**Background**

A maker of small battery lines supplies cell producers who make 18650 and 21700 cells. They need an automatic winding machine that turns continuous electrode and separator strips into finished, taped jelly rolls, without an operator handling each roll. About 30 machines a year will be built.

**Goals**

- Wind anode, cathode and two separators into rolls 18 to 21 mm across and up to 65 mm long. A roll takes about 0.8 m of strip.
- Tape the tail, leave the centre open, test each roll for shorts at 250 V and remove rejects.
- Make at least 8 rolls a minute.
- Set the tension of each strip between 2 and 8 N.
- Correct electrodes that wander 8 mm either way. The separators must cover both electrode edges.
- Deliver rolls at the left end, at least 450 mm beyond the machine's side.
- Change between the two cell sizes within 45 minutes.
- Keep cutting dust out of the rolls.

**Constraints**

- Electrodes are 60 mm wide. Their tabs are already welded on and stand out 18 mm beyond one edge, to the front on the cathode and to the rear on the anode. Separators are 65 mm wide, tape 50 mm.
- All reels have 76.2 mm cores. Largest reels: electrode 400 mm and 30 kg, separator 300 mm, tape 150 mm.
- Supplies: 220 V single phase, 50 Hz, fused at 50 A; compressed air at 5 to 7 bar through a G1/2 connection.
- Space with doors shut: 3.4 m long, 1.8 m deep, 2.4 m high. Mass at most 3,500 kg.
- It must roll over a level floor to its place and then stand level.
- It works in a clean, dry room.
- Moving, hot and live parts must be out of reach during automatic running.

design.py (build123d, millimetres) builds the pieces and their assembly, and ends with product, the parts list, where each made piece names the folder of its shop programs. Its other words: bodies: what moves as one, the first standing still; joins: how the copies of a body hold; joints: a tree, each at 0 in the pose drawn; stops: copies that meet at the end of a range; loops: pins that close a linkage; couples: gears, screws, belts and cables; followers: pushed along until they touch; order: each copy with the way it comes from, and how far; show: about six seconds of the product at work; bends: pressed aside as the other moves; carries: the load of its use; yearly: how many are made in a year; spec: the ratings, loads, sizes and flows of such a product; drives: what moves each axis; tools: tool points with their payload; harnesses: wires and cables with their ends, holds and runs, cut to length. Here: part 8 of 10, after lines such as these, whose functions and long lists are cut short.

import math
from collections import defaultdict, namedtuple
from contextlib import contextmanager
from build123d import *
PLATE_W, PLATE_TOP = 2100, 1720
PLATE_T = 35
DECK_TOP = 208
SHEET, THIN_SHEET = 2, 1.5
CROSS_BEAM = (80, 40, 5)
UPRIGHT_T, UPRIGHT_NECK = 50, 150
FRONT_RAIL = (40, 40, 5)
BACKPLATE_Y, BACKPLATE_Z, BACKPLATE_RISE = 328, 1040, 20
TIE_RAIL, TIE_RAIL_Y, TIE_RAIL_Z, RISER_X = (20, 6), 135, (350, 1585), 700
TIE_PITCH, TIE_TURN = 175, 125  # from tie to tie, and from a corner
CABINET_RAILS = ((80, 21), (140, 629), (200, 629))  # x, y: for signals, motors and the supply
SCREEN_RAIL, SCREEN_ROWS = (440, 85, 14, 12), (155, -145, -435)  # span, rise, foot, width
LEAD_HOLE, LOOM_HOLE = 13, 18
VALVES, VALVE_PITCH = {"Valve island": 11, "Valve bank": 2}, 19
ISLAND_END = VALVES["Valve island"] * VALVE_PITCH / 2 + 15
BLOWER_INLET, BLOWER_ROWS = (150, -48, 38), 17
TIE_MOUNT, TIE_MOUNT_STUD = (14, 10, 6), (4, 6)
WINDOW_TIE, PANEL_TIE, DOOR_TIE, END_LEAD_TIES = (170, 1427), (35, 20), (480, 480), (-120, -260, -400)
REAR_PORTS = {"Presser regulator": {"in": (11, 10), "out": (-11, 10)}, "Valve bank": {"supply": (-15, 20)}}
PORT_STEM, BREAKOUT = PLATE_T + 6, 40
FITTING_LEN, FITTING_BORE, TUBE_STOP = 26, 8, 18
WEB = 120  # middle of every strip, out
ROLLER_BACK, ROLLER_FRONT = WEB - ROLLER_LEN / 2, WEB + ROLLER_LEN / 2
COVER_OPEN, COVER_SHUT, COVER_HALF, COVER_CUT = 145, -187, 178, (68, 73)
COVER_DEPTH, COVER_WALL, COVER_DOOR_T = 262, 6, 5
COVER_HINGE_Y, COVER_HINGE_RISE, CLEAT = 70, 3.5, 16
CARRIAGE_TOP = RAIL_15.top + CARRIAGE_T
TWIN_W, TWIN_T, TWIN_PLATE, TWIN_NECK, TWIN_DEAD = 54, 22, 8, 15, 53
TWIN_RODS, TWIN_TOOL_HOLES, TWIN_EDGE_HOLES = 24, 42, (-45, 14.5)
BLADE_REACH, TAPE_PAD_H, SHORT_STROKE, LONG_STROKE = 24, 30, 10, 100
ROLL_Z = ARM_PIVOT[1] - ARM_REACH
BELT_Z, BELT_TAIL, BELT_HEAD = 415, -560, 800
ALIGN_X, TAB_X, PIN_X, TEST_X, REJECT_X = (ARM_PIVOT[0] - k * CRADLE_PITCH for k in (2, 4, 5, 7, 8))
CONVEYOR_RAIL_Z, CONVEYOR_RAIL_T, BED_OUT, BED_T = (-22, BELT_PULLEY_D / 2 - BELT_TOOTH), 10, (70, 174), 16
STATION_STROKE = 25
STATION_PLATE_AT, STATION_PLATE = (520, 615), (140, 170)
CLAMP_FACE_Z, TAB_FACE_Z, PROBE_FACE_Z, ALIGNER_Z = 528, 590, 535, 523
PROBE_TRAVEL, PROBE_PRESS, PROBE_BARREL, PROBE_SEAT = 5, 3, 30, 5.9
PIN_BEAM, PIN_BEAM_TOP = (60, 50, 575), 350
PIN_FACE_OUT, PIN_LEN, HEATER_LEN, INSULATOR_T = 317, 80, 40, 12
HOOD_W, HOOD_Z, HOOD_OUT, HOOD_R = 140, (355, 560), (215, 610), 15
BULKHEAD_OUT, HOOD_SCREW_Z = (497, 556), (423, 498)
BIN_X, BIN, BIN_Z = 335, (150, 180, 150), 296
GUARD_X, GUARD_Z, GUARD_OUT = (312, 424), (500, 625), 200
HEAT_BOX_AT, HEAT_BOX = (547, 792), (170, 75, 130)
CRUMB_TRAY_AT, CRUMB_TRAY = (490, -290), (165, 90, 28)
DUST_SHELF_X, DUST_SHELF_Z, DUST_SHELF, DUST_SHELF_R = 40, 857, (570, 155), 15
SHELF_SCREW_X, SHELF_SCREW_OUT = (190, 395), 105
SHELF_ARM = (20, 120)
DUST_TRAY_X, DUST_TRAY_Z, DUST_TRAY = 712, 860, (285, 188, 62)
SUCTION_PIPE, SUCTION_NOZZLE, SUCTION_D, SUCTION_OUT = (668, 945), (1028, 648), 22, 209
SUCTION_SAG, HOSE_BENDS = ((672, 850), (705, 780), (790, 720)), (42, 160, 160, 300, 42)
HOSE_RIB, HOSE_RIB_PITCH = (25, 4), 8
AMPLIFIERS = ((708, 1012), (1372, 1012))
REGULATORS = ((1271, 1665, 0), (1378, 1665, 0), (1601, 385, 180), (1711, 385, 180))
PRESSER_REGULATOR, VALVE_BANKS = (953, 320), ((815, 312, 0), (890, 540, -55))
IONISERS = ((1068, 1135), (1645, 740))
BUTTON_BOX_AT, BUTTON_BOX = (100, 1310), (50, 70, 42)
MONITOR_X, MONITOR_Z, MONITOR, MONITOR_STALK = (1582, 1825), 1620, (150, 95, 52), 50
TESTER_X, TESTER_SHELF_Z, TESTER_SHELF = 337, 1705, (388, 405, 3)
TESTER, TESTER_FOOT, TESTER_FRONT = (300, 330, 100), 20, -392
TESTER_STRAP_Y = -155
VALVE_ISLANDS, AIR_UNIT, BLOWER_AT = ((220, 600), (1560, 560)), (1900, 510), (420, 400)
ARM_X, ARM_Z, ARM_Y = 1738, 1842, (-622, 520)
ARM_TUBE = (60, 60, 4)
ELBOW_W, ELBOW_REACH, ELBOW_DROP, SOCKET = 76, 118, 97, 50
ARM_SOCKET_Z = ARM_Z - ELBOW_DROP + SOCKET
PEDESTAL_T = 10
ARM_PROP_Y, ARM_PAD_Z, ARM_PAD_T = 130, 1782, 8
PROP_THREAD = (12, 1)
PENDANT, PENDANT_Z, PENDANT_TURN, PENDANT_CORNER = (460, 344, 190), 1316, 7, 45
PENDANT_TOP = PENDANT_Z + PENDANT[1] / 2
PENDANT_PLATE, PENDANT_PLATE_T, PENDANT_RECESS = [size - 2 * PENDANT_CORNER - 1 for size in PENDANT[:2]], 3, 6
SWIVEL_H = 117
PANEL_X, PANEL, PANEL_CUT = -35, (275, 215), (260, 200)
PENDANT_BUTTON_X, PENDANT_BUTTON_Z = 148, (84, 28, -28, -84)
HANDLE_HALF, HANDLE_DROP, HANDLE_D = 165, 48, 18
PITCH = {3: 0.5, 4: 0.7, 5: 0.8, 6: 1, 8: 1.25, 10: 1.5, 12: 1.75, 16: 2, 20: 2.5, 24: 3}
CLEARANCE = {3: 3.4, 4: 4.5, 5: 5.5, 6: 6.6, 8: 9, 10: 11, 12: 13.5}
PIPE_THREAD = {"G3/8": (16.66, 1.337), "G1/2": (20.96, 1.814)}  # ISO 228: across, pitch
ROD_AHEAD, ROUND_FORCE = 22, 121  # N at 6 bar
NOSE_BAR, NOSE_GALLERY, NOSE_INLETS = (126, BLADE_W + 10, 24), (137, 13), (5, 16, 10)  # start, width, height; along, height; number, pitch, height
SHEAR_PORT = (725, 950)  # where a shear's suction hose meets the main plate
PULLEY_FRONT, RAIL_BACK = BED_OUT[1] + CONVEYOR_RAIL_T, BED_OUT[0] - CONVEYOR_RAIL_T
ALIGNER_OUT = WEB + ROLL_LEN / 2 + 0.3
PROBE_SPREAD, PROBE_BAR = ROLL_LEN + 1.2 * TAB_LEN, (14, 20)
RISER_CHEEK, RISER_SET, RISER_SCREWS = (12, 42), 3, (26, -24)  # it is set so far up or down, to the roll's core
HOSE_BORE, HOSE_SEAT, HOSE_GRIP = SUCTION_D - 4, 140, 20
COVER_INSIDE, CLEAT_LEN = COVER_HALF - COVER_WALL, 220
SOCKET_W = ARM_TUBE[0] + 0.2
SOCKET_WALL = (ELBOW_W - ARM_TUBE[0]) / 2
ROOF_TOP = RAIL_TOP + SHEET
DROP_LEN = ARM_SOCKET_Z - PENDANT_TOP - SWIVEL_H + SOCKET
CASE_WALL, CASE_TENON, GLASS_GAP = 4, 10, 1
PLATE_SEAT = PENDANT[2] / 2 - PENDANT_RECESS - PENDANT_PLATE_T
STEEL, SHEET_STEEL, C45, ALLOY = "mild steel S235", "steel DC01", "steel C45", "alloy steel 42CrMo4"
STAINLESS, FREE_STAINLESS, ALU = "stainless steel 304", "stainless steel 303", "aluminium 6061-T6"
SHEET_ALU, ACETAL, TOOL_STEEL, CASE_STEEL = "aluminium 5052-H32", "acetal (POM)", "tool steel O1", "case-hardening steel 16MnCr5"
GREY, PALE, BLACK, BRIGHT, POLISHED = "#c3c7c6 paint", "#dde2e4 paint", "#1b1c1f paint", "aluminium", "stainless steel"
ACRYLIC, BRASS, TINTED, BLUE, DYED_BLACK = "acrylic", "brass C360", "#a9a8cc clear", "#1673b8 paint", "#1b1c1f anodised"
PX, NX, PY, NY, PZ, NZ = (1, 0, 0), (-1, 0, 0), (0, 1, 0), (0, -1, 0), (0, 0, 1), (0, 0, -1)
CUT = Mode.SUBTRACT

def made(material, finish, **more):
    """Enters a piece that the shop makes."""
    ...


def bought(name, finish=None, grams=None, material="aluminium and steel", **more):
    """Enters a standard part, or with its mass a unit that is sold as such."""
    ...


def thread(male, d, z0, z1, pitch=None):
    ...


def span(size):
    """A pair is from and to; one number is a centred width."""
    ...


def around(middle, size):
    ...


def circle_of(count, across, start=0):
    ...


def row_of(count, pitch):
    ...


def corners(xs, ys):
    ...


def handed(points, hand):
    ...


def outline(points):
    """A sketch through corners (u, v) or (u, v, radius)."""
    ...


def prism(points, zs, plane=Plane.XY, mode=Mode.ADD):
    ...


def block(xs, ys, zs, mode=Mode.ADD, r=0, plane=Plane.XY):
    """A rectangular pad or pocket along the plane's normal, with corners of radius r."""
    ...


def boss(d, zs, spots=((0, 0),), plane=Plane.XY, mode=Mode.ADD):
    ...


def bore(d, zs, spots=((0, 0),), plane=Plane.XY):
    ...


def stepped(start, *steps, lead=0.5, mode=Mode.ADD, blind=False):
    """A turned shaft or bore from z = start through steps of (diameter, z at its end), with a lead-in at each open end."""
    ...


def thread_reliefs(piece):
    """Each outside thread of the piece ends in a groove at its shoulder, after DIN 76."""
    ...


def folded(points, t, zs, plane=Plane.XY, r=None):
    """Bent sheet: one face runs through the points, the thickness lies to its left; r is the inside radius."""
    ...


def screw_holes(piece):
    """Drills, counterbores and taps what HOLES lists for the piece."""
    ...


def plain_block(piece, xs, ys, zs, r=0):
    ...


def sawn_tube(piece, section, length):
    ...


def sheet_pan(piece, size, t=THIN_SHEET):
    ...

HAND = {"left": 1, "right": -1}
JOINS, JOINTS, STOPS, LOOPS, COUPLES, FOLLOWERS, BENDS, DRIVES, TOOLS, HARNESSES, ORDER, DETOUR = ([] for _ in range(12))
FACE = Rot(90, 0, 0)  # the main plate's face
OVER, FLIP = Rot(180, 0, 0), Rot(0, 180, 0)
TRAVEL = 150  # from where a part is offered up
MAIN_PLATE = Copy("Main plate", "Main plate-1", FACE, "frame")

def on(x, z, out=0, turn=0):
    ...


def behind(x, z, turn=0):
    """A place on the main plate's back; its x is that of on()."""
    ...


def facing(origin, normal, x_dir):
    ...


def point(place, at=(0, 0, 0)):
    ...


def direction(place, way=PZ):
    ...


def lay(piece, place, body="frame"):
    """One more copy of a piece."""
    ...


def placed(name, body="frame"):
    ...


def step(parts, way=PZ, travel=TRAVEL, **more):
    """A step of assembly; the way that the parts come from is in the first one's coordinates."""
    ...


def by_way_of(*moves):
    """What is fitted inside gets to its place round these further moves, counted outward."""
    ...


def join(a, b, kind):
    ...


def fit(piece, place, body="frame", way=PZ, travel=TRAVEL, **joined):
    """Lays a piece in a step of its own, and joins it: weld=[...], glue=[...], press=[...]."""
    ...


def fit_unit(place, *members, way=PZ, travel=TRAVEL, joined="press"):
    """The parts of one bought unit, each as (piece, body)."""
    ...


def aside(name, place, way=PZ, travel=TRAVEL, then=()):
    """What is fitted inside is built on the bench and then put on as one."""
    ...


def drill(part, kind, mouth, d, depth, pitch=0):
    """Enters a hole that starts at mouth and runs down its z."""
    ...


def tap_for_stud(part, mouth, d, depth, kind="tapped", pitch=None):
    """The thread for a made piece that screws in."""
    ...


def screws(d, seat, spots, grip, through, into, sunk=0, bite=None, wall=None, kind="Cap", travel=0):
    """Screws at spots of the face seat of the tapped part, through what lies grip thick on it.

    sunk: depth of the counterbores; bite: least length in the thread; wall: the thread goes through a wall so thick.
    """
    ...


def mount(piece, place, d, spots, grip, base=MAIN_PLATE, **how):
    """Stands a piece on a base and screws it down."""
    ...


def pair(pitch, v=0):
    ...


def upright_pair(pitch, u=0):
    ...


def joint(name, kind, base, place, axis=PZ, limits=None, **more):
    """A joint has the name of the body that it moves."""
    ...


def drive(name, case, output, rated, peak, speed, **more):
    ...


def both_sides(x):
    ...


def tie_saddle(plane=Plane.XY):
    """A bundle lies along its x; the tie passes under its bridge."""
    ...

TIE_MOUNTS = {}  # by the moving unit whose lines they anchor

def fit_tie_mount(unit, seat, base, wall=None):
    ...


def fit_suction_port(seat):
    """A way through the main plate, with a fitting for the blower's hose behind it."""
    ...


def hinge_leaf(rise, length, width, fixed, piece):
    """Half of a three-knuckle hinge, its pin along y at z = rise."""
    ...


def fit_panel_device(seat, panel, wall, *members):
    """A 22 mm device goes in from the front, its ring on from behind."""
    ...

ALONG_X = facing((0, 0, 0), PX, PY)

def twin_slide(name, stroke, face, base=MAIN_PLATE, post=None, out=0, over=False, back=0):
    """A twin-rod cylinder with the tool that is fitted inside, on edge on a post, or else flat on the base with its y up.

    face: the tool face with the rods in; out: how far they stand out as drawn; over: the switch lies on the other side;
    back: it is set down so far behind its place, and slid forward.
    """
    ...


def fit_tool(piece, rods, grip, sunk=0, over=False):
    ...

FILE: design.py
def fit_hot_pin():
    """Irons the loose separator in the roll's core against its wall."""
    root = on(PIN_X, PIN_BEAM_TOP)
    beam = fit("Pin beam", root)
    screws(10, root * OVER, pair(32, 18), PLATE_T, MAIN_PLATE, beam, sunk=14, bite=19)
    fit_tie_mount("hot pin", root * facing((-PIN_BEAM[0] / 2, -12, PIN_FACE_OUT - 70), NX, PY), beam)
    mount("Beam end block", root * Pos(0, 0, PIN_BEAM[2]), 8, corners(32, around(-PIN_BEAM[1] / 2, 26)), 24, beam, sunk=9, bite=15)

    riser = fit("Pin riser", root * Pos(0, 0, PIN_FACE_OUT - TWIN_EDGE_HOLES[0]), way=PY)
    screws(8, riser.place * facing((-PIN_BEAM[0] / 2, RISER_SCREWS[1], 0), NX, PZ), pair(RISER_SCREWS[0]), RISER_CHEEK[0], riser, beam, bite=16)
    with twin_slide("hot pin", LONG_STROKE, on(PIN_X, ROLL_Z) * facing((0, 0, PIN_FACE_OUT), PX, NZ), riser, over=True) as rods:
        seat = rods.place * Pos(INSULATOR_T, 0) * ALONG_X
        drill(fit_tool("Pin insulator", rods, INSULATOR_T), "tapped through", seat, 8, INSULATOR_T, PITCH[8])
        fit("Pin heater", seat, rods.body)
        fit("Hot pin", seat * Pos(0, 0, HEATER_LEN), rods.body)
    for out in BULKHEAD_OUT:
        bulkhead = fit("Hood bulkhead", root * Pos(0, 0, out))
        screws(6, bulkhead.place * facing((0, 0, 0), NY, PX), [(0, 0)], PIN_BEAM[1], beam, bulkhead, sunk=17, bite=12)


def fit_station_guards():
    guard = fit("Probe guard", on(sum(GUARD_X) / 2, sum(GUARD_Z) / 2), travel=2 * TRAVEL)
    screws(4, guard.place, pair(GUARD_X[1] - GUARD_X[0] + 20), 3, guard, MAIN_PLATE, kind="Button")
    with aside("pin hood", on(PIN_X, 0), PY, 2 * TRAVEL):
        hood = fit("Pin hood", on(PIN_X, 0))
        fit("Hood front", hood.place, weld=[hood])
    for bulkhead in map(placed, ("Hood bulkhead-1", "Hood bulkhead-2")):
        for side in (PX, NX):
            seat = bulkhead.place * facing((0, 0, 0), side, PY) * Pos(-PIN_BEAM_TOP, 0, HOOD_W / 2 - THIN_SHEET)
            screws(6, seat, pair(HOOD_SCREW_Z), THIN_SHEET, hood, bulkhead, bite=9, kind="Button")


def fit_stations(front_rail):
    shelf = fit("Aligner shelf", on(ALIGN_X, ALIGNER_Z))
    screws(6, shelf.place * OVER, pair(36, TWIN_T / 2 + 6), PLATE_T, MAIN_PLATE, shelf)
    with twin_slide("aligner", STATION_STROKE, shelf.place * facing((0, 0, ALIGNER_OUT), NX, PZ), shelf, out=STATION_STROKE) as rods:
        fit_tool("Aligner paddle", rods, 8)
    plate = mount("Station plate", on(*STATION_PLATE_AT), 8, [(-50, 65), (55, -65)], CARRIAGE_TOP, sunk=9)
    for name, x, z in (("roll clamp", PIN_X, CLAMP_FACE_Z), ("rounding shoe", TAB_X, TAB_FACE_Z)):
        with twin_slide(name, STATION_STROKE, on(x, z, WEB, -90), plate, "Low post", over=x == TAB_X) as rods:
            reach = z - STATION_STROKE - ROLL_Z
            fit_tool(name.capitalize(), rods, reach, reach - 9)
    with twin_slide("probes", STATION_STROKE, on(TEST_X, PROBE_FACE_Z, WEB, -90), post="Tall post") as rods:
        bar = fit_tool("Probe bar", rods, PROBE_BAR[0])
        for k, out in enumerate(span(PROBE_SPREAD), 1):
            barrel, plunger = fit_unit(rods.place * Pos(0, 0, out) * ALONG_X, ("Test probe", rods.body), ("Test probe plunger", f"probe {k}"))
            join(barrel, bar, "press")
            joint(plunger.body, "slide", rods.body, plunger.place, NZ, (0, PROBE_TRAVEL), holds_by="load")  # the tab pushes it in against its spring
    seat = on(REJECT_X, ROLL_Z, -PLATE_T)
    drill(MAIN_PLATE, "tapped through", seat * OVER, 16, PLATE_T, 1.5)
    barrel, rod = lay("Reject cylinder", seat), lay("Reject cylinder rod", seat * Pos(0, 0, ROD_AHEAD), "reject")
    step([barrel, rod], NZ, 50)
    fit("Reject pusher", rod.place, "reject")
    joint("reject", "slide", "frame", seat, PZ, (0, LONG_STROKE))
    drive("reject", barrel, rod, ROUND_FORCE, ROUND_FORCE, 500)
    fit_hot_pin()
    tub = fit("Reject bin", Pos(BIN_X, -PULLEY_FRONT - BIN[1] / 2, BIN_Z), way=NY)
    screws(5, on(BIN_X, BELT_Z, PULLEY_FRONT), pair(84, 12), THIN_SHEET, tub, front_rail, wall=CONVEYOR_RAIL_T, kind="Button", travel=60)
    parts = ("Heater box", "Heater box bezel", "Heater switch", "Heater lamp", "Heater meter")
    box = fit_unit(on(*HEAT_BOX_AT), *[(piece, "frame") for piece in parts], joined="glue")[0]
    screws(5, box.place * OVER, pair(120), PLATE_T, MAIN_PLATE, box, wall=10)


# ---------------------------------------------------------------- Instruments, valves and dust extraction

@made(SHEET_STEEL, PALE)
def make_tester_shelf():
    w, reach, t = TESTER_SHELF
    with BuildPart() as shelf:
        folded([(-48, 0), (t, 0), (t, reach)], t, w - 4 * t - 1, Plane.YZ)
        folded([(-w / 2, 30), (-w / 2, 0), (w / 2, 0), (w / 2, 30)], t, (2 * t + 1, reach))
        screw_holes("Tester shelf")
    return shelf.part


TESTER_NAME, TESTER_DISPLAY = "short-circuit tester 250 V, supply 230 V 25 W", ((-85, 75), (-14, 26))


@bought(TESTER_NAME, "#e4e6e8 paint", 4200, "steel and ABS")
def make_tester():
    w, depth, h = TESTER
    with BuildPart() as case:
        housing_with_screen("Tester", (w, h), (-depth, 0), TESTER_DISPLAY)
        block(w - 8, h - 8, (4 - depth, -8), CUT)
        boss(24, (h / 2, h / 2 + TESTER_FOOT), corners(w - 50, (30 - depth, -30)), Plane.XZ)
        boss(16, (0, 8), corners(w - 56, 42))  # terminals and keys
        for z in row_of(8, 12):
            block(w + 2, 50, around(z - depth / 2, 3), CUT)  # vents
    return case.part


@bought(TESTER_NAME, "#7a1420 plastic", 8, "acrylic")
def make_tester_display():
    return plain_block("Tester display", *TESTER_DISPLAY, (-1, 0))


def hat_bracket(piece, inside, rise, foot, width, t=SHEET):
    """A strip bent over something so wide and high, with a foot on each side."""
    half = inside / 2
    with BuildPart() as hat:
        folded([(-half - foot, 0), (-half, 0), (-half, rise), (half, rise), (half, 0), (half + foot, 0)], t, width, Plane.XZ)
        screw_holes(piece)
    return hat.part


@made(SHEET_STEEL, BLACK)
def make_tester_strap():
    return hat_bracket("Tester strap", TESTER[0] + 1, TESTER[2] + TESTER_FOOT, 24, 25)


@made(SHEET_STEEL, BLACK)
def make_monitor_bracket():
    return hat_bracket("Monitor bracket", MONITOR[0] - 10, MONITOR_STALK - SHEET, 22, MONITOR[1] - 20)


MONITOR_NAME, MONITOR_SCREEN = "edge guide controller with touch screen, 24 V 15 W", ((-62, 42), 72)


@bought(MONITOR_NAME, "#15181f plastic", 520, "ABS")
def make_monitor():
    with BuildPart() as case:
        housing_with_screen("Monitor", MONITOR[:2], (0, MONITOR[2]), MONITOR_SCREEN)
        boss(15, (-MONITOR[0] / 2 - 22, 0), [(y, MONITOR[2] / 2) for y in span(44)], Plane.YZ)  # plugs
    return case.part


@bought(MONITOR_NAME, "#86b9e0 plastic", 18, "glass")
def make_monitor_screen():
    return cover_glass("Monitor screen", MONITOR_SCREEN, MONITOR[2])


@bought("electro-pneumatic regulator G1/4, 0 to 5 bar, 24 V 3 W, with gauge", "#e8e6df plastic", 400)
def make_tension_regulator():
    with BuildPart() as regulator:
        block(78, 36, (0, 3), r=4)
        block(50, (-48, 50), (3, 58), r=4)
        block(32, (18, 34), (57, 58), CUT)  # display
        boss(16, (-66, -50), [(0, 32)], Plane.XZ)  # plug
        boss(40, (58, 78), [(0, -24)])
        bore(35, (76, 78), [(0, -24)])
        screw_holes("Tension regulator")
    return regulator.part


def port_stems(piece):
    """Long push-in fittings reach through the main plate."""
    spots = REAR_PORTS.get(piece, {}).values()
    if spots:
        boss(12, (-PORT_STEM, 0), spots)
        bore(6, (-PORT_STEM, 16 - PORT_STEM), spots)


@bought("pressure regulator G1/8, 0.5 to 7 bar, with gauge", "#26282b plastic", 210)
def make_presser_regulator():
    with BuildPart() as regulator:
        block(70, 30, (0, 3), r=4)
        block(40, 40, (3, 48), r=4)
        boss(30, (-66, -20), [(0, 27)], Plane.XZ)  # knob
        boss(42, (48, 68))
        bore(37, (66, 68))
        port_stems("Presser regulator")
        screw_holes("Presser regulator")
    return regulator.part


def valve_row(piece):
    count = VALVES[piece]
    with BuildPart() as manifold:
        block(count * VALVE_PITCH + 30, 60, (0, 22))
        for x in row_of(count, VALVE_PITCH):
            block(around(x, 18), (-30, 52), (22, 50), r=2)
        outlets = [spot for x in row_of(count, VALVE_PITCH) for spot in upright_pair((-16, 4), x)]
        boss(11, (50, 62), outlets)  # push-in fittings
        bore(4, (52, 62), outlets)
        port_stems(piece)
        screw_holes(piece)
    return manifold.part


@bought("IO-Link manifold of 2 solenoid valves 5/2, with switch inputs, 24 V 2 W", "#dfe2df plastic", 330)
def make_valve_bank():
    return valve_row("Valve bank")


@bought("IO-Link manifold of 11 places for solenoid valves 5/2 and vacuum ejectors, with switch inputs, 24 V 10 W", "#dfe2df plastic", 1640)
def make_valve_island():
    return valve_row("Valve island")


@bought("air service unit G1/2 with shut-off, filter, regulator and dump valve 24 V 2 W", BRIGHT, 1400)
def make_air_service_unit():
    with BuildPart() as unit:
        block(210, 40, (0, 4), r=4)
        block(170, 56, (4, 66), r=4)
        boss(46, (28, 130), [(0, 36)], Plane.XZ)  # bowl
        boss(38, (-84, -28), [(x, 36) for x in row_of(3, 56)], Plane.XZ)  # knobs and coil
        boss(42, (66, 86))
        screw_holes("Air service unit")
    return unit.part

@bought("side channel blower with dust filter, 230 V 750 W", "#8f979b paint", 15000, "aluminium")
def make_dust_blower():
    x, y, z = BLOWER_INLET
    with BuildPart() as blower:
        block(220, 190, (0, 6), r=10)
        block(150, 150, (6, 70))
        boss(250, (-95, -25), [(0, 140)], Plane.YZ)
        boss(140, (-25, 160), [(0, 140)], Plane.YZ)
        block((30, 110), 80, (200, 240), r=6)  # terminal box
        boss(48, (0, 130), pair(96, 38), Plane.YZ)
        bore(40, (80, 130), pair(96, 38), Plane.YZ)
        block(around(y, 66), around(z, 56), (130, x), r=6, plane=Plane.YZ)  # inlet cap for five hoses
        for d, start in ((FITTING_BORE, 128), (14, x - TUBE_STOP)):
            bore(d, (start, x), [(y + u, z + k * BLOWER_ROWS) for k in (0, 1) for u in row_of(2 + k, 20)], Plane.YZ)
        screw_holes("Dust blower")
    return blower.part


@bought("bank of 6 fibre sensor amplifiers, 24 V 6 W", "#5a2a22 plastic", 260, "polycarbonate")
def make_amplifier_bank():
    with BuildPart() as bank:
        block(100, 35, (0, 8))
        for x in row_of(6, 11):
            block(around(x, 10), 76, (8, 44), r=2)
        screw_holes("Amplifier bank")
    return bank.part


@bought("ionising bar 160, 24 V 4 W", "#e9ecee plastic", 190, "ABS")
def make_ioniser():
    with BuildPart() as bar:
        block(24, 70, (0, 4), r=4)
        block(24, 36, (4, 165), r=5)
        boss(8, (-16, -12), [(0, WEB + z) for z in row_of(3, 24)], Plane.YZ)  # emitters
        screw_holes("Ioniser")
    return bar.part


@made(STAINLESS, POLISHED)
def make_button_box():
    return hat_bracket("Button box", BUTTON_BOX[1] - 2 * SHEET, BUTTON_BOX[2] - SHEET, 16, BUTTON_BOX[0])


@made(STAINLESS, POLISHED)
def make_dust_shelf():
    with BuildPart() as shelf:
        folded([(-22, 0), (0, 0), (0, DUST_SHELF[1])], SHEET, (0, DUST_SHELF[0]), Plane.YZ)
        fillet(shelf.edges().filter_by(Axis.Y).group_by(Axis.Z)[-1], DUST_SHELF_R)
        screw_holes("Dust shelf")
    return shelf.part


@made(ALU, BRIGHT)
def make_dust_shelf_arm():
    side, length = SHELF_ARM
    with BuildPart() as arm:
        prism([(-side, 0), (0, 0, SHEET + 1), (0, length), (-side, length)], side, Plane.YZ)
        screw_holes("Dust shelf arm")
    return arm.part


@made(STAINLESS, "chrome")
def make_dust_tray():
    return sheet_pan("Dust tray", DUST_TRAY)


@made(STAINLESS, POLISHED)
def make_crumb_tray():
    return sheet_pan("Crumb tray", CRUMB_TRAY)


def suction_stub(piece, open_from):
    stepped(0, (46, 6), (SUCTION_D, HOSE_SEAT), (HOSE_BORE + 0.6, HOSE_SEAT + HOSE_GRIP))
    bore(14, (open_from, HOSE_SEAT + HOSE_GRIP))
    screw_holes(piece)


@made(ALU, BRIGHT)
def make_suction_pipe():
    with BuildPart() as pipe:
        suction_stub("Suction pipe", 0)
    return pipe.part


@made(ALU, BRIGHT)
def make_suction_nozzle():
    with BuildPart() as nozzle:
        suction_stub("Suction nozzle", ROLLER_BACK)
        block(4, (ROLLER_BACK + 4, HOSE_SEAT - 4), (-SUCTION_D, 0), CUT, 1.9, Plane.XZ)
    return nozzle.part


@bought("corrugated suction hose 18 x 22", "#2b2b2d rubber", 90, "polyurethane rubber", tube=SUCTION_D)
def make_suction_hose():
    start, end = (*SUCTION_PIPE, HOSE_SEAT), (*SUCTION_NOZZLE, HOSE_SEAT)
    with BuildPart() as hose:
        with BuildLine() as run:
            FilletPolyline(start, *[(*at, SUCTION_OUT) for at in (SUCTION_PIPE, *SUCTION_SAG, SUCTION_NOZZLE)], end, radius=HOSE_BENDS)
        with BuildSketch(Plane(start)):
            Circle(SUCTION_D / 2)
            Circle(HOSE_BORE / 2, mode=CUT)
        path = run.wire()
        sweep(path=path)
        ribs = [along / path.length for along in range(HOSE_GRIP + HOSE_RIB_PITCH, round(path.length) - HOSE_GRIP, HOSE_RIB_PITCH)]
        with BuildSketch(*[Plane(path @ rib, z_dir=path % rib) for rib in ribs]):
            Circle(HOSE_RIB[0] / 2)
            Circle(HOSE_BORE / 2 + 1, mode=CUT)
        extrude(amount=HOSE_RIB[1])
    return hose.part


def fit_services(frame):
    """Behind the plate."""
    for at in VALVE_ISLANDS:
        mount("Valve island", behind(*at), 5, pair(2 * ISLAND_END - 14), 22, sunk=6)
    mount("Air service unit", behind(*AIR_UNIT, 180), 6, pair(192), 4, bite=12)
    mount("Dust blower", Pos(*BLOWER_AT, DECK_TOP), 8, corners((-10, 95), 168), 6, frame.deck, bite=12, travel=2 * TRAVEL)


def fit_shear_suction():
    """A fitting on each side of the main plate, and one on the nose cover."""
    d, pitch = PIPE_THREAD["G3/8"]
    for (side, hand), x in zip(HAND.items(), both_sides(SHEAR_PORT[0])):
        port, nose = on(x, SHEAR_PORT[1]), placed(f"{side.capitalize()} nose cover-1", f"{side} feeder")
        fit_suction_port(port)
        for part, seat in ((MAIN_PLATE, port), (nose, nose.place * facing((NOSE_GALLERY[0], -hand * NOSE_BAR[1] / 2, NOSE_GALLERY[1]), (0, -hand, 0), PX))):
            drill(part, "tapped through" if part is nose else "tapped", seat, d, 11, pitch)
            fit("Suction fitting", seat, part.body, travel=30)


def fit_dust_shelf():
    with aside("dust shelf", on(DUST_SHELF_X, DUST_SHELF_Z)):
        shelf = fit("Dust shelf", on(DUST_SHELF_X, DUST_SHELF_Z))
        arms = [fit("Dust shelf arm", on(x, DUST_SHELF_Z - SHEET, SHEET)) for x in SHELF_SCREW_X]
        for arm in arms:
            screws(4, arm.place * facing((0, 0, SHELF_SCREW_OUT - SHEET), PY, PX), [(0, 0)], SHEET, shelf, arm, kind="Button")
    for arm in arms:
        screws(6, arm.place * OVER, [(0, SHELF_ARM[0] / 2 + 1)], PLATE_T + SHEET, [MAIN_PLATE, shelf], arm, sunk=7, bite=12)


def fit_instruments(frame):
    shelf = mount("Tester shelf", on(TESTER_X, TESTER_SHELF_Z), 6, [(x, -28) for x in row_of(3, 150)], TESTER_SHELF[2], kind="Button")
    top = TESTER_SHELF_Z + TESTER_SHELF[2]
    tester, _ = fit_unit(on(TESTER_X, top + TESTER_FOOT + TESTER[2] / 2, -TESTER_FRONT), ("Tester", "frame"), ("Tester display", "frame"),
                         way=PY, joined="glue")
    join(tester, shelf, "rests")
    mount("Tester strap", Pos(TESTER_X, TESTER_STRAP_Y, top), 4, pair(TESTER[0] + 30), SHEET, shelf, bite=5, wall=TESTER_SHELF[2], kind="Button")
    for side, x in zip(HAND, MONITOR_X):
        seat = on(x, MONITOR_Z)
        with aside(f"{side} monitor", seat):
            bracket = fit("Monitor bracket", seat)
            case, _ = fit_unit(seat * Pos(0, 0, MONITOR_STALK), ("Monitor", "frame"), ("Monitor screen", "frame"), joined="glue")
            screws(4, case.place * OVER, pair(75), SHEET, bracket, case, kind="Button", travel=TRAVEL)
        screws(5, seat, pair(MONITOR[0] + 18), SHEET, bracket, MAIN_PLATE, kind="Button")
    for x, z, turn in REGULATORS:
        mount("Tension regulator", on(x, z, 0, turn), 4, pair(65), 3, bite=6)
    mount("Presser regulator", on(*PRESSER_REGULATOR), 4, pair(56), 3, bite=6)
    for x, z, turn in VALVE_BANKS:
        mount("Valve bank", on(x, z, 0, turn), 4, pair(54), 22)
    for at in AMPLIFIERS:
        mount("Amplifier bank", on(*at), 4, pair(84), 8)
    for at in IONISERS:
        mount("Ioniser", on(*at), 4, upright_pair(54), 4)
    for side, x in zip(HAND, both_sides(BUTTON_BOX_AT[0])):
        seat = on(x, BUTTON_BOX_AT[1], 0, 90)
        with aside(f"{side} chuck button", seat):
            box = fit("Button box", seat)
            fit_panel_device(seat * Pos(0, 0, BUTTON_BOX[2]), box, SHEET, "Button housing", "Green button")
        screws(4, seat, pair(BUTTON_BOX[1] + 16), SHEET, box, MAIN_PLATE, kind="Button")
    for x in both_sides(DUST_TRAY_X):
        tray = fit("Dust tray", Pos(x, -DUST_TRAY[1] / 2, DUST_TRAY_Z), way=NY)
        with by_way_of((0, 0, 30)):
            screws(4, on(x, DUST_TRAY_Z), pair(DUST_TRAY[0] - 80, DUST_TRAY[2] - 18), THIN_SHEET, tray, MAIN_PLATE, kind="Button")
    fit_suction_port(on(*SUCTION_PIPE))
    stubs = [mount(piece, on(*at), 4, pair(34), 6, bite=8) for piece, at in (("Suction pipe", SUCTION_PIPE), ("Suction nozzle", SUCTION_NOZZLE))]
    fit("Suction hose", FACE, press=stubs)
    fit("Crumb tray", Pos(*CRUMB_TRAY_AT, DECK_TOP + SHEET), way=NY, rests=[frame.cladding])


# ---------------------------------------------------------------- Dust covers of the separator reels

COVER_EDGE = [(COVER_OPEN, COVER_HALF), (COVER_SHUT + COVER_CUT[0], COVER_HALF), (COVER_SHUT, COVER_HALF - COVER_CUT[1])]
COVER_EDGE += handed(COVER_EDGE[::-1], -1)
COVER_HINGE = "clear hinge 44 x 40, for solvent bonding"


@made(ACRYLIC, "#d9dae2 plastic")
def make_cover_shell():
    with BuildPart() as shell:
        folded(COVER_EDGE, COVER_WALL, (0, COVER_DEPTH))
    return shell.part


@made(ACRYLIC, "#d9dae2 plastic")
def make_cover_cleat():
    return plain_block("Cover cleat", CLEAT_LEN, CLEAT, (0, CLEAT))


@made(ACRYLIC, "#d9dae2 plastic")
def make_door_stiffener():
    return plain_block("Door stiffener", CLEAT, 2 * COVER_INSIDE - 2, (-CLEAT, 0))


@made(ACRYLIC, "#d9dae2 plastic")
def make_magnet_block():
    with BuildPart() as holder:
        block(2 * CLEAT, CLEAT, (-CLEAT, 0))
        bore(10.05, (-3, 0))
    return holder.part


@bought("MAGNET 10x3")
def make_cover_magnet():
    with BuildPart() as magnet:
        boss(10, (0, 3))
    return magnet.part


@made(ACRYLIC, TINTED)
def make_cover_door():
    with BuildPart() as door:
        prism([(*p, 6) for p in COVER_EDGE], (0, COVER_DOOR_T))
        screw_holes("Cover door")
    return door.part


@bought("steel knob 14 with stud M5", "chrome", 14, "steel", threads=[thread(True, 5, 0, -COVER_DOOR_T)])
def make_cover_knob():
    with BuildPart() as knob:
        stepped(-COVER_DOOR_T, (5, 0), (9, 8), (14, 15))
    return knob.part


@bought(COVER_HINGE, "clear", 3, ACRYLIC)
def make_cover_hinge_fixed_leaf():
    return hinge_leaf(COVER_HINGE_RISE, 40, 22, True, "Cover hinge fixed leaf")


@bought(COVER_HINGE, "clear", 2.5, ACRYLIC)
def make_cover_hinge_moving_leaf():
    return hinge_leaf(COVER_HINGE_RISE, 40, 22, False, "Cover hinge moving leaf")


def fit_reel_cover(name, seat, swing):
    rim, rise = seat * Pos(0, 0, COVER_DEPTH), Pos(0, 0, COVER_HINGE_RISE)
    with aside(name, seat, travel=2 * TRAVEL):
        shell = fit("Cover shell", seat)
        cleats = [fit("Cover cleat", seat * Pos(0, y), way=NZ, glue=[shell]) for y in span(2 * COVER_INSIDE - CLEAT)]
        catch = fit("Magnet block", rim * Pos(COVER_OPEN - 2.5 * CLEAT, COVER_INSIDE - CLEAT / 2), glue=[shell])
        fit("Cover magnet", catch.place * Pos(0, 0, -3), glue=[catch])
    for cleat in cleats:
        screws(5, cleat.place, pair(CLEAT_LEN - 70), CLEAT, cleat, MAIN_PLATE)
    with aside(f"{name} leaf", rim):
        door = fit("Cover door", rim, name)
        fit("Door stiffener", rim * Pos(COVER_OPEN - CLEAT / 2, 0), name, NZ, glue=[door])
    knob = fit("Cover knob", catch.place * Pos(0, 0, COVER_DOOR_T), name)  # its stud is the magnet's keeper
    drill(door, "tapped through", knob.place, 5, COVER_DOOR_T, PITCH[5])
    for y in span(2 * COVER_HINGE_Y):
        flat = rim * Pos(COVER_SHUT - COVER_HINGE_RISE, y, COVER_DOOR_T)
        leaves = [lay("Cover hinge moving leaf", flat, name), lay("Cover hinge fixed leaf", flat * rise * Rot(0, -90, 0) * rise.inverse())]
        step(leaves)
        for leaf, part in zip(leaves, (door, shell)):
            join(leaf, part, "glue")
    joint(name, "hinge", "frame", flat * rise, NY, (0, swing))


# ---------------------------------------------------------------- Operator's pendant on its arm

@made(STEEL, PALE)
def make_pedestal_flange():
    with BuildPart() as flange:
        block(90, 130, (0, PEDESTAL_T), r=8)
        bore(ARM_TUBE[0] - 2 * ARM_TUBE[2], (0, PEDESTAL_T))  # cable way
        screw_holes("Pedestal flange")
    return flange.part


@made(STEEL, PALE)
def make_pedestal_tube():
    return sawn_tube("Pedestal tube", ARM_TUBE, ARM_SOCKET_Z - ROOF_TOP - PEDESTAL_T)


@made(STEEL, PALE)
def make_arm_tube():
    return sawn_tube("Arm tube", ARM_TUBE, ARM_Y[1] - ARM_Y[0] - 2 * (ELBOW_REACH - SOCKET))


@made(STEEL, PALE)
def make_drop_tube():
    return sawn_tube("Drop tube", ARM_TUBE, DROP_LEN)


@bought("support arm elbow for tube 60 x 60", PALE, 1150, "die-cast aluminium")
def make_arm_elbow():
    half = ELBOW_W / 2
    with BuildPart() as elbow:
        prism([(-half, -ELBOW_DROP), (half, -ELBOW_DROP), (half, -half - 22), (half + 22, -half), (ELBOW_REACH, -half), (ELBOW_REACH, half),
               (4, half, 8), (-half, -4, 8)], ELBOW_W, Plane.YZ)
        for plane, reach in ((Plane.XY, ELBOW_DROP), (Plane.XZ, ELBOW_REACH)):
            block(SOCKET_W, SOCKET_W, (-reach, SOCKET - reach), CUT, 5, plane)
            block(46, 40, (-reach, 6), CUT, 5, plane)  # cable way
        screw_holes("Arm elbow")
    return elbow.part


@made(STEEL, BLACK, threads=[thread(True, PROP_THREAD[0], 0, -12, PROP_THREAD[1])])
def make_arm_prop():
    with BuildPart() as prop:
        stepped(-12, (12, 0), (22, ARM_PAD_Z - ROOF_TOP))
        thread_reliefs("Arm prop")
    return prop.part


@made(STEEL, BLACK)
def make_arm_pad():
    return plain_block("Arm pad", 150, 70, (0, ARM_PAD_T), r=6)


@made(ACETAL, "black plastic")
def make_arm_saddle():
    """Its cheeks rise on both sides of the arm."""
    seat = ARM_Z - ARM_TUBE[1] / 2 - ARM_PAD_Z - ARM_PAD_T
    with BuildPart() as saddle:
        block(ARM_TUBE[0] + 10, 50, (0, seat + ARM_TUBE[1]))
        block(ARM_TUBE[0] + 1, (seat, seat + 2 * ARM_TUBE[1]), 50, CUT, 6.5, Plane.XZ)
        screw_holes("Arm saddle")
    return saddle.part


SWIVEL, PENDANT_CASE = "support arm swivel coupling with friction brake, 300 degrees", "aluminium profile control case 460 x 344 x 190"


@bought(SWIVEL, PALE, 1100, "die-cast aluminium")
def make_swivel_housing():
    with BuildPart() as housing:
        loft([Pos(0, 0, z) * outline([(*p, 8) for p in circle_of(4, w * math.sqrt(2), 45)]) for z, w in ((10.2, 100), (SWIVEL_H - SOCKET, ELBOW_W))])
        block(ELBOW_W, ELBOW_W, (SWIVEL_H - SOCKET, SWIVEL_H), r=8)
        block(SOCKET_W, SOCKET_W, (SWIVEL_H - SOCKET, SWIVEL_H), CUT, r=5)
        stepped(10.2, (60.1, 39.9), (70.2, 50.1), (44, SWIVEL_H - SOCKET), mode=CUT)
        screw_holes("Swivel housing")
    return housing.part


@bought(SWIVEL, PALE, 330, "die-cast aluminium")
def make_swivel_spigot():
    with BuildPart() as spigot:
        stepped(0, (98, 10), (60, 40), (70, 50))
        bore(44, (0, 50))
        screw_holes("Swivel spigot")
    return spigot.part


def case_profile(piece, size, ledges=False):
    """A ribbed hollow wall along x, its outer face on y = 0."""
    length, depth = size - 2 * PENDANT_CORNER, PENDANT[2]
    with BuildPart() as wall:
        prism([(-PENDANT_CORNER, -depth / 2), (0, -depth / 2, 6), (0, depth / 2, 6), (-PENDANT_CORNER, depth / 2)], length, Plane.YZ)
        block(length, (CASE_WALL - PENDANT_CORNER, -CASE_WALL), depth - 2 * CASE_WALL, CUT)
        for z in row_of(9, 17):
            block(length, (-1.5, 0), around(z, 6), CUT)
        for side in (-1, 1) if ledges else ():
            block(length, (-PENDANT_CORNER - 14, -PENDANT_CORNER), (side * (PLATE_SEAT - 6), side * PLATE_SEAT))
        screw_holes(piece)
    return wall.part


@bought(PENDANT_CASE, PALE, 1650, "aluminium")
def make_pendant_top():
    return case_profile("Pendant top", PENDANT[0])


@bought(PENDANT_CASE, PALE, 1650, "aluminium")
def make_pendant_bottom():
    return case_profile("Pendant bottom", PENDANT[0])


@bought(PENDANT_CASE, PALE, 1250, "aluminium")
def make_pendant_side():
    return case_profile("Pendant side", PENDANT[1], ledges=True)


@bought(PENDANT_CASE, "#3c4854 plastic", 380, "glass-filled nylon")
def make_pendant_corner():
    size, hollow = PENDANT_CORNER, (CASE_WALL, PENDANT_CORNER - CASE_WALL)
    with BuildPart() as corner:
        prism([(0, 0), (size, 0), (size, size, 24), (0, size)], PENDANT[2])
        block((-CASE_TENON, 0), hollow, PENDANT[2] - 2 * CASE_WALL)
        block(hollow, (-CASE_TENON, 0), PENDANT[2] - 2 * CASE_WALL)
    return corner.part


@made(SHEET_ALU, PALE)
def make_pendant_front_plate():
    with BuildPart() as plate:
        block(*PENDANT_PLATE, (0, PENDANT_PLATE_T))
        block(around(PANEL_X, PANEL_CUT[0]), PANEL_CUT[1], (0, PENDANT_PLATE_T), CUT)
        screw_holes("Pendant front plate")
    return plate.part


@made(SHEET_ALU, PALE)
def make_pendant_back_plate():
    return plain_block("Pendant back plate", *PENDANT_PLATE, (0, PENDANT_PLATE_T))


def housing_with_screen(piece, size, zs, screen, r=4):
    """Adds a case with a recess 1 deep for its screen."""
    block(*size, zs, r=r)
    block(*screen, (zs[1] - 1, zs[1]), CUT)
    screw_holes(piece)


def cover_glass(piece, screen, top):
    """It is bonded into its recess with a gap all round."""
    return plain_block(piece, *[(low + GLASS_GAP, high - GLASS_GAP) for low, high in map(span, screen)], (top - 1, top))


TOUCH_PANEL, TOUCH_SCREEN = "touch panel 10 inch, 24 V 12 W", ((-112, 92), (-58, 72))


@bought(TOUCH_PANEL, "#d9dfe0 plastic", 1300, "ABS")
def make_touch_panel():
    with BuildPart() as panel:
        block(PANEL_CUT[0] - 1, PANEL_CUT[1] - 1, (-36, 0))
        housing_with_screen("Touch panel", PANEL, (0, 8), TOUCH_SCREEN)
        boss(6, (8, 8.6), [(114, y) for y in row_of(3, 24)])  # status lamps
        tie_saddle(Plane((*PANEL_TIE, -36), NY, NZ))
    return panel.part


@bought(TOUCH_PANEL, "#6fc2d8 plastic", 66, "glass")
def make_touch_screen():
    return cover_glass("Touch screen", TOUCH_SCREEN, 8)


@bought("tubular handle 330", PALE, 380, "aluminium")
def make_pendant_handle():
    with BuildPart() as handle:
        for x in span(2 * HANDLE_HALF):
            prism([(-24, 0), (20, 0), (20, HANDLE_DROP + 13, 12), (-13, HANDLE_DROP + 13, 12)], around(x, 16), Plane.YZ)
        boss(HANDLE_D, 2 * HANDLE_HALF, [(4, HANDLE_DROP)], Plane.YZ)
        screw_holes("Pendant handle")
    return handle.part


def pin_socket(socket, tube, along):
    """A screw from each side holds a tube in its socket."""
    for side in (PX, NX):
        seat = tube.place * Pos(0, 0, along) * facing((0, 0, 0), side, PZ) * Pos(0, 0, ARM_TUBE[0] / 2)
        screws(6, seat, [(0, 0)], SOCKET_WALL, socket, tube, wall=ARM_TUBE[2], kind="Button")


def fasten_pendant_plate(plate, walls):
    for x, side in zip(span(PENDANT_PLATE[0] - 13), walls[1::2]):
        screws(4, plate.place, upright_pair(PENDANT_PLATE[1] - 16, x), PENDANT_PLATE_T, plate, side, wall=6, kind="Button")


def fit_pendant(frame, roof):
    front, rear = ARM_Y
    foot, prop_foot = Pos(ARM_X, rear, ROOF_TOP), Pos(ARM_X, ARM_PROP_Y, ROOF_TOP)
    with aside("pedestal", foot):
        flange = fit("Pedestal flange", foot)
        column = fit("Pedestal tube", foot * Pos(0, 0, PEDESTAL_T), weld=[flange])
    screws(8, foot * Pos(0, 0, -SHEET), corners(44, 100), PEDESTAL_T + SHEET, [flange, roof], frame.arm_rail, wall=CROSS_BEAM[2])
    for part in (roof, frame.arm_rail):
        drill(part, "plain", foot, 40, SHEET + CROSS_BEAM[1])
    drill(roof, "plain", prop_foot, CLEARANCE[12], SHEET)
    tap_for_stud(frame.front_rail, prop_foot * Pos(0, 0, -SHEET), PROP_THREAD[0], FRONT_RAIL[2], "tapped through", PROP_THREAD[1])
    with aside("arm rest", prop_foot):
        arm_pad = fit("Arm pad", Pos(ARM_X, ARM_PROP_Y, ARM_PAD_Z), weld=[fit("Arm prop", prop_foot)])
        saddle = fit("Arm saddle", arm_pad.place * Pos(0, 0, ARM_PAD_T))
        screws(5, saddle.place * OVER, pair(34), ARM_PAD_T, arm_pad, saddle, bite=8)
    elbow = fit("Arm elbow", Pos(ARM_X, rear, ARM_Z) * Rot(0, 0, 180))
    pin_socket(elbow, column, ARM_SOCKET_Z - ROOF_TOP - PEDESTAL_T - SOCKET / 2)
    arm = fit("Arm tube", facing((ARM_X, rear - ELBOW_REACH + SOCKET, ARM_Z), NY, PX))
    pin_socket(elbow, arm, SOCKET / 2)
    elbow = fit("Arm elbow", Pos(ARM_X, front, ARM_Z), way=NY)
    pin_socket(elbow, arm, rear - front - 2 * ELBOW_REACH + 1.5 * SOCKET)
    drop = fit("Drop tube", Pos(ARM_X, front, ARM_SOCKET_Z) * OVER)
    pin_socket(elbow, drop, SOCKET / 2)
    neck = Pos(ARM_X, front, PENDANT_TOP)
    turned_neck = neck * Rot(0, 0, PENDANT_TURN)
    case = turned_neck * Pos(0, 0, -PENDANT[1] / 2) * FACE
    with aside("pendant", neck, NZ):
        half = [size / 2 for size in PENDANT[:2]]
        walls = [lay(piece, case * Rot(0, 0, 90 * k) * Pos(0, half[1 - k % 2]), "pendant")
                 for k, piece in enumerate(("Pendant top", "Pendant side", "Pendant bottom", "Pendant side"))]
        knees = [lay("Pendant corner", wall.place * Pos(half[k % 2] - PENDANT_CORNER, -PENDANT_CORNER), "pendant") for k, wall in enumerate(walls)]
        step(walls + knees)
        for k, knee in enumerate(knees):
            join(knee, walls[k], "press")
            join(knee, walls[k - 1], "press")
        housing, spigot = lay("Swivel housing", neck), lay("Swivel spigot", turned_neck, "pendant")
        step([housing, spigot])
        drill(walls[0], "plain", neck, 44, PENDANT_CORNER)
        handle = fit("Pendant handle", walls[2].place * facing((0, 0, 59.5), PY, NX), "pendant")
        with by_way_of(direction(case, (0, 0, TRAVEL))):
            screws(5, turned_neck * OVER, circle_of(4, 80, 45), PENDANT_CORNER, walls[0], spigot, sunk=PENDANT_CORNER - CASE_WALL, bite=8, wall=10)
            screws(6, handle.place * OVER, pair(2 * HANDLE_HALF), PENDANT_CORNER, walls[2], handle, sunk=PENDANT_CORNER - CASE_WALL, bite=12)
        face = case * Pos(0, 0, PLATE_SEAT)
        with aside("pendant front", face):
            plate = fit("Pendant front plate", face, "pendant")
            panel, _ = fit_unit(face * Pos(PANEL_X, 0, PENDANT_PLATE_T), ("Touch panel", "pendant"), ("Touch screen", "pendant"), joined="glue")
            screws(3, panel.place * OVER, corners(PANEL[0] - 60, PANEL[1] - 7), PENDANT_PLATE_T, plate, panel, bite=6)
            for z, cap in zip(PENDANT_BUTTON_Z, ("Selector knob", "Red button", "Green button", "Emergency stop mushroom")):
                fit_panel_device(face * Pos(PENDANT_BUTTON_X, z, PENDANT_PLATE_T), plate, PENDANT_PLATE_T, "Button housing", cap)
        fasten_pendant_plate(plate, walls)
    pin_socket(housing, drop, DROP_LEN - SOCKET / 2)
    fasten_pendant_plate(fit("Pendant back plate", case * OVER * Pos(0, 0, PLATE_SEAT), "pendant"), walls)
    joint("pendant", "hinge", "frame", neck, limits=(-150 - PENDANT_TURN, 150 - PENDANT_TURN), holds_by=[housing.name, spigot.name])


# ---------------------------------------------------------------- Harnesses: ends, holds and runs

Node = namedtuple("Node", "name at way")  # an end, a hold or a hole: where a free length starts, and its way there
Rail = namedtuple("Rail", "copy first way side pitch")  # a row of ties on the face that looks toward side
PLUG_LEN = {"M17": 52, "M12": 40, "M8": 30, "M5": 24, "Mini-Fit": 11, "pluggable": 10, "RJ45": 22, "D-sub": 34, "C13": 44, "ring": 11, "ferrule": 5}


def spot(at):
    return [round(v, 2) + 0.0 for v in at]


def hanging(nodes):
    """The bows in which a cable hangs through its nodes."""
    ways, bows = [node.way for node in nodes], []
    for k, way in enumerate(ways):
        if way is None:
            before, after = nodes[k].at - nodes[k - 1].at, nodes[k + 1].at - nodes[k].at
            ways[k] = (before / before.dot(before) + after / after.dot(after)).normalized()
    for a, b, leaves, arrives in zip(nodes, nodes[1:], ways, ways[1:]):
        chord = b.at - a.at
        reach = [chord.length / max(1.5 + 1.5 * way.dot(chord.normalized()), 1) for way in (leaves, arrives)]
        bows.append(Edge.make_bezier(a.at, a.at + leaves * reach[1], b.at - arrives * reach[0], b.at))
    return bows


class Harness:
    """Ends are given in their piece's coordinates, holds and points in the machine's; a run passes each hold along its way."""

    def __init__(self, name, cover="ties", **words):
        self.name, self.cover, self.words = name, cover, words
        self.ends, self.holds, self.wires, self.cables = {}, {}, [], []
        self.legs, self.strands, self.sides, self.ties, self.inserted = [], [], {}, defaultdict(list), defaultdict(int)

    def __enter__(self):
        return self

    def end(self, on, by, at, out, row=None, port="", deep=0, **more):
        """A hose is pushed so deep into its mouth."""
        place, name = placed(on).place, f"{on} {port}".strip()
        mouth, way = Vector(point(place, at)), Vector(direction(place, out))
        self.ends[name] = {"on": on, "by": by, "at": spot(mouth - way * deep), "out": spot(way), **({"row": spot(direction(place, row))} if row else {}), **more}
        self.inserted[name] = deep
        return Node(name, mouth + way * PLUG_LEN.get(by.split()[0], 0), way)

    def hold(self, at, along, side=(0, 0, 0), **how):
        """With a side, the bundle lies on a face through at that looks that way."""
        name = f"hold {len(self.holds) + 1}"
        self.holds[name], self.sides[name] = {**how, "at": spot(at), "along": spot(along)}, Vector(side)
        return Node(name, Vector(at), Vector(along))

    def taped(self, on, at, along, side):
        """A self-adhesive clip, for light lines."""
        return self.hold(at, along, side, by="tape", on=on)

    def saddled(self, name, place):
        return self.hold(point(place, (0, 0, TIE_MOUNT[2])), direction(place, PX), direction(place), tie=name)

    def anchor(self, unit):
        return self.saddled(TIE_MOUNTS[unit].name, TIE_MOUNTS[unit].place)

    def tie(self, rail, k):
        ties = self.ties[rail]
        while len(ties) <= k:
            ties.append(self.hold(Vector(rail.first) + Vector(rail.way) * rail.pitch * len(ties), rail.way, rail.side, tie=rail.copy))
            self.run(*ties[-2:], cover=self.cover)
        return ties[k]

    def spur(self, rail, *onward, ahead=60, **how):
        """A run that leaves the rail at the last tie that lies so far ahead of its first node."""
        first = onward[0].at if isinstance(onward[0], Node) else Vector(onward[0])
        k = ((first - Vector(rail.first)).dot(Vector(rail.way)) - ahead) // rail.pitch
        return self.run(self.tie(rail, max(int(k), 0)), *onward, **how)

    def run(self, start, *onward, slack=0, **how):
        leg = [start]
        for node in onward:
            leg.append(node if isinstance(node, Node) else Node(None, Vector(node), None))
            if leg[-1].name:
                self.legs.append(([*leg[:-1], node._replace(way=-node.way) if node.name in self.ends else node], slack, how))
                leg = [node]
        return leg[0]

    def breakout(self, short):
        """The cover of the last run stops so short of its end; further runs may leave from there."""
        nodes, slack, how = self.legs.pop()
        end = nodes[-1]
        way = (end.way * 3 + hanging(nodes)[-1] % 0.7).normalized()
        fork = self.hold(end.at - (end.way + way) * short / 2, way)
        self.legs += [([*nodes[:-1], fork], slack, how), ([fork, end], 0, {})]
        return fork

    def wire(self, net, a, b, mm2, colour, amps, pins=(1, 1)):
        self.wires.append([net, f"{a.name}.{pins[0]}", f"{b.name}.{pins[1]}", f"{mm2} mm2 {colour}", amps])
        self.strands.append((a.name, b.name, 1 + 1.6 * math.sqrt(mm2)))

    def cable(self, kind, d, a, b, **more):
        self.cables.append({"kind": kind, "d": d, "from": a.name, "to": b.name, **more})
        self.strands.append((a.name, b.name, d))

    def across(self, leg):
        """The size of the bundle in a leg."""
        beyond, others = {leg[-1].name}, [{nodes[0].name, nodes[-1].name} for nodes, _, _ in self.legs if nodes is not leg]
        while reached := [names for names in others if len(names & beyond) == 1]:
            beyond.update(*reached)
        sizes = sorted(d for a, b, d in self.strands if (a in beyond) != (b in beyond))
        return max(sum(sizes[-2:]), 1.2 * math.hypot(*sizes) * (len(sizes) > 2))

    def __exit__(self, *error):
        lift, runs = defaultdict(float), []
        for leg, _, how in self.legs:
            radius = self.across(leg) / 2 + (how.get("cover") == "spiral")
            for node in (leg[0], leg[-1]):
                lift[node.name] = max(lift[node.name], radius + 1)
        for leg, slack, how in self.legs:
            nodes = [node._replace(at=node.at + self.sides.get(node.name, Vector()) * lift[node.name]) for node in leg]
            lines = [Edge.make_line(a.at, b.at) for a, b in zip(nodes, nodes[1:])] if how.get("dressed") else hanging(nodes)
            length = math.ceil(round(sum(line.length for line in lines) + sum(self.inserted[node.name] for node in leg) + slack, 2))
            runs.append({"via": [leg[0].name, length, *(spot(node.at) for node in leg[1:-1]), leg[-1].name], **how})
        for name, hold in self.holds.items():
            hold["at"] = spot(Vector(hold["at"]) + self.sides[name] * lift[name])
        HARNESSES.append({"name": self.name, **self.words, "ends": self.ends, "holds": self.holds, "runs": runs, "wires": self.wires, "cables": self.cables})


def through_plate(x, z, d=LEAD_HOLE, plate=MAIN_PLATE):
    """Drills a way through the plate, and gives its two mouths from the back."""
    drill(plate, "plain", on(round(x, 1), round(z, 1)), d, PLATE_T)
    return [Node(None, Vector(x, y, z), Vector(NY)) for y in (PLATE_T, 0)]


def backward(*nodes):
    return [node._replace(way=-node.way) for node in nodes[::-1]]


def through_port(port, dy=0, dz=0):
    """From the cabinet into the housing."""
    return [Node(None, Vector(x, port[0] + dy, port[1] + dz), Vector(NX)) for x in (PLATE_W + SHEET, PLATE_W - UPRIGHT_T)]


def tie_rails(side):
    """The low rail, the left and the right riser, and the top rail outward from each; side: their rear or their front face."""
    y, (low, top), (left, right) = TIE_RAIL_Y + side[1] * TIE_RAIL[1] / 2, TIE_RAIL_Z, both_sides(RISER_X)
    rows = [("Long tie rail-1", right + TIE_TURN + 2 * TIE_PITCH, low, NX), ("Rising tie rail-1", left, low + TIE_TURN, PZ),
            ("Rising tie rail-2", right, low + TIE_TURN, PZ), ("Long tie rail-2", left - TIE_TURN, top, NX), ("Long tie rail-2", right + TIE_TURN, top, PX)]
    return [Rail(copy, (x, y, z), way, side, TIE_PITCH) for copy, x, z, way in rows]


def cabinet_rail(k, z, way):
    x, y = CABINET_RAILS[k]
    side = PY if y < BACKPLATE_Y else NY
    return Rail(f"Cabinet tie rail-{k + 1}", (PLATE_W + x, y + side[1] * TIE_RAIL[1] / 2, z), way, side, TIE_PITCH)


def screen_rail(k, first, way, pitch):
    at = point(placed(f"Screen rail-{k}").place, (first, 0, SCREEN_RAIL[1] + SHEET))
    return Rail(f"Screen rail-{k}", tuple(at), way, PX, pitch)


# ---------------------------------------------------------------- Wiring of the cabinet

# Supplies
# 220 V, 10 kW connected, 31.5 A drawn: 3 x 16 through the gland to the main switch, then the main breaker C40 and links of 10 mm2.
#   Auxiliary breaker 1 (C10, 2.5 A): the power supply. All else lies behind the contactor, which the safety relay drops:
#   breaker 1 (C16, 10 A) for drives 1 to 4: reels, feeders and guides;
#   breaker 2 (C16, 13 A) for drives 5 to 7: needles, indexer, arm and conveyor. One cable brings each motor its power, encoder and brake.
#   Auxiliary breaker 2 (C10, 6 A): terminal strip to heater box, tester and fans, and through its overload breaker to the blower.
# 24 V, 20 A, from the power supply's two outputs of 10 A: the drives' logic and brakes (4 A), and seven branch fuses of 3 A (7.7 A in all):
#   module 3 with valves and feed motors 40 W; module 2 with regulators, amplifiers and dancer sensors 30 W; module 1 with switches 11 W;
#   the controller itself 20 W; its plug X1 with edge guide controllers, edge sensors, encoders and tape motor 42 W;
#   its plug X2 with touch panel, ionisers and tower 25 W; the safety relay with door switches, contactor and dump valve 14 W.
#   Sensors, valves, regulators, buttons and instruments have a cable each from a module's plug: see lay_signal_cables.
#   Both emergency stops and both door switches go to the safety relay, which takes the drives' torque off and dumps the air.
# Air, 6 bar: inlet to the service unit, then valves and regulators: see lay_air_lines.
#   Each cylinder has two hoses from its valve, and a lead from its position switch to the same manifold's inputs.

ABOVE, BELOW = 1, -1  # a unit's rows of terminals
WIRE_COLOURS = {"L": "brown", "N": "blue", "P": "green-yellow", "+": "red", "0": "black", "S": "orange"}  # by the net's first letter


def drive_terminals(*numbers):
    return [(f"Servo drive-{k}", ABOVE) for k in numbers]
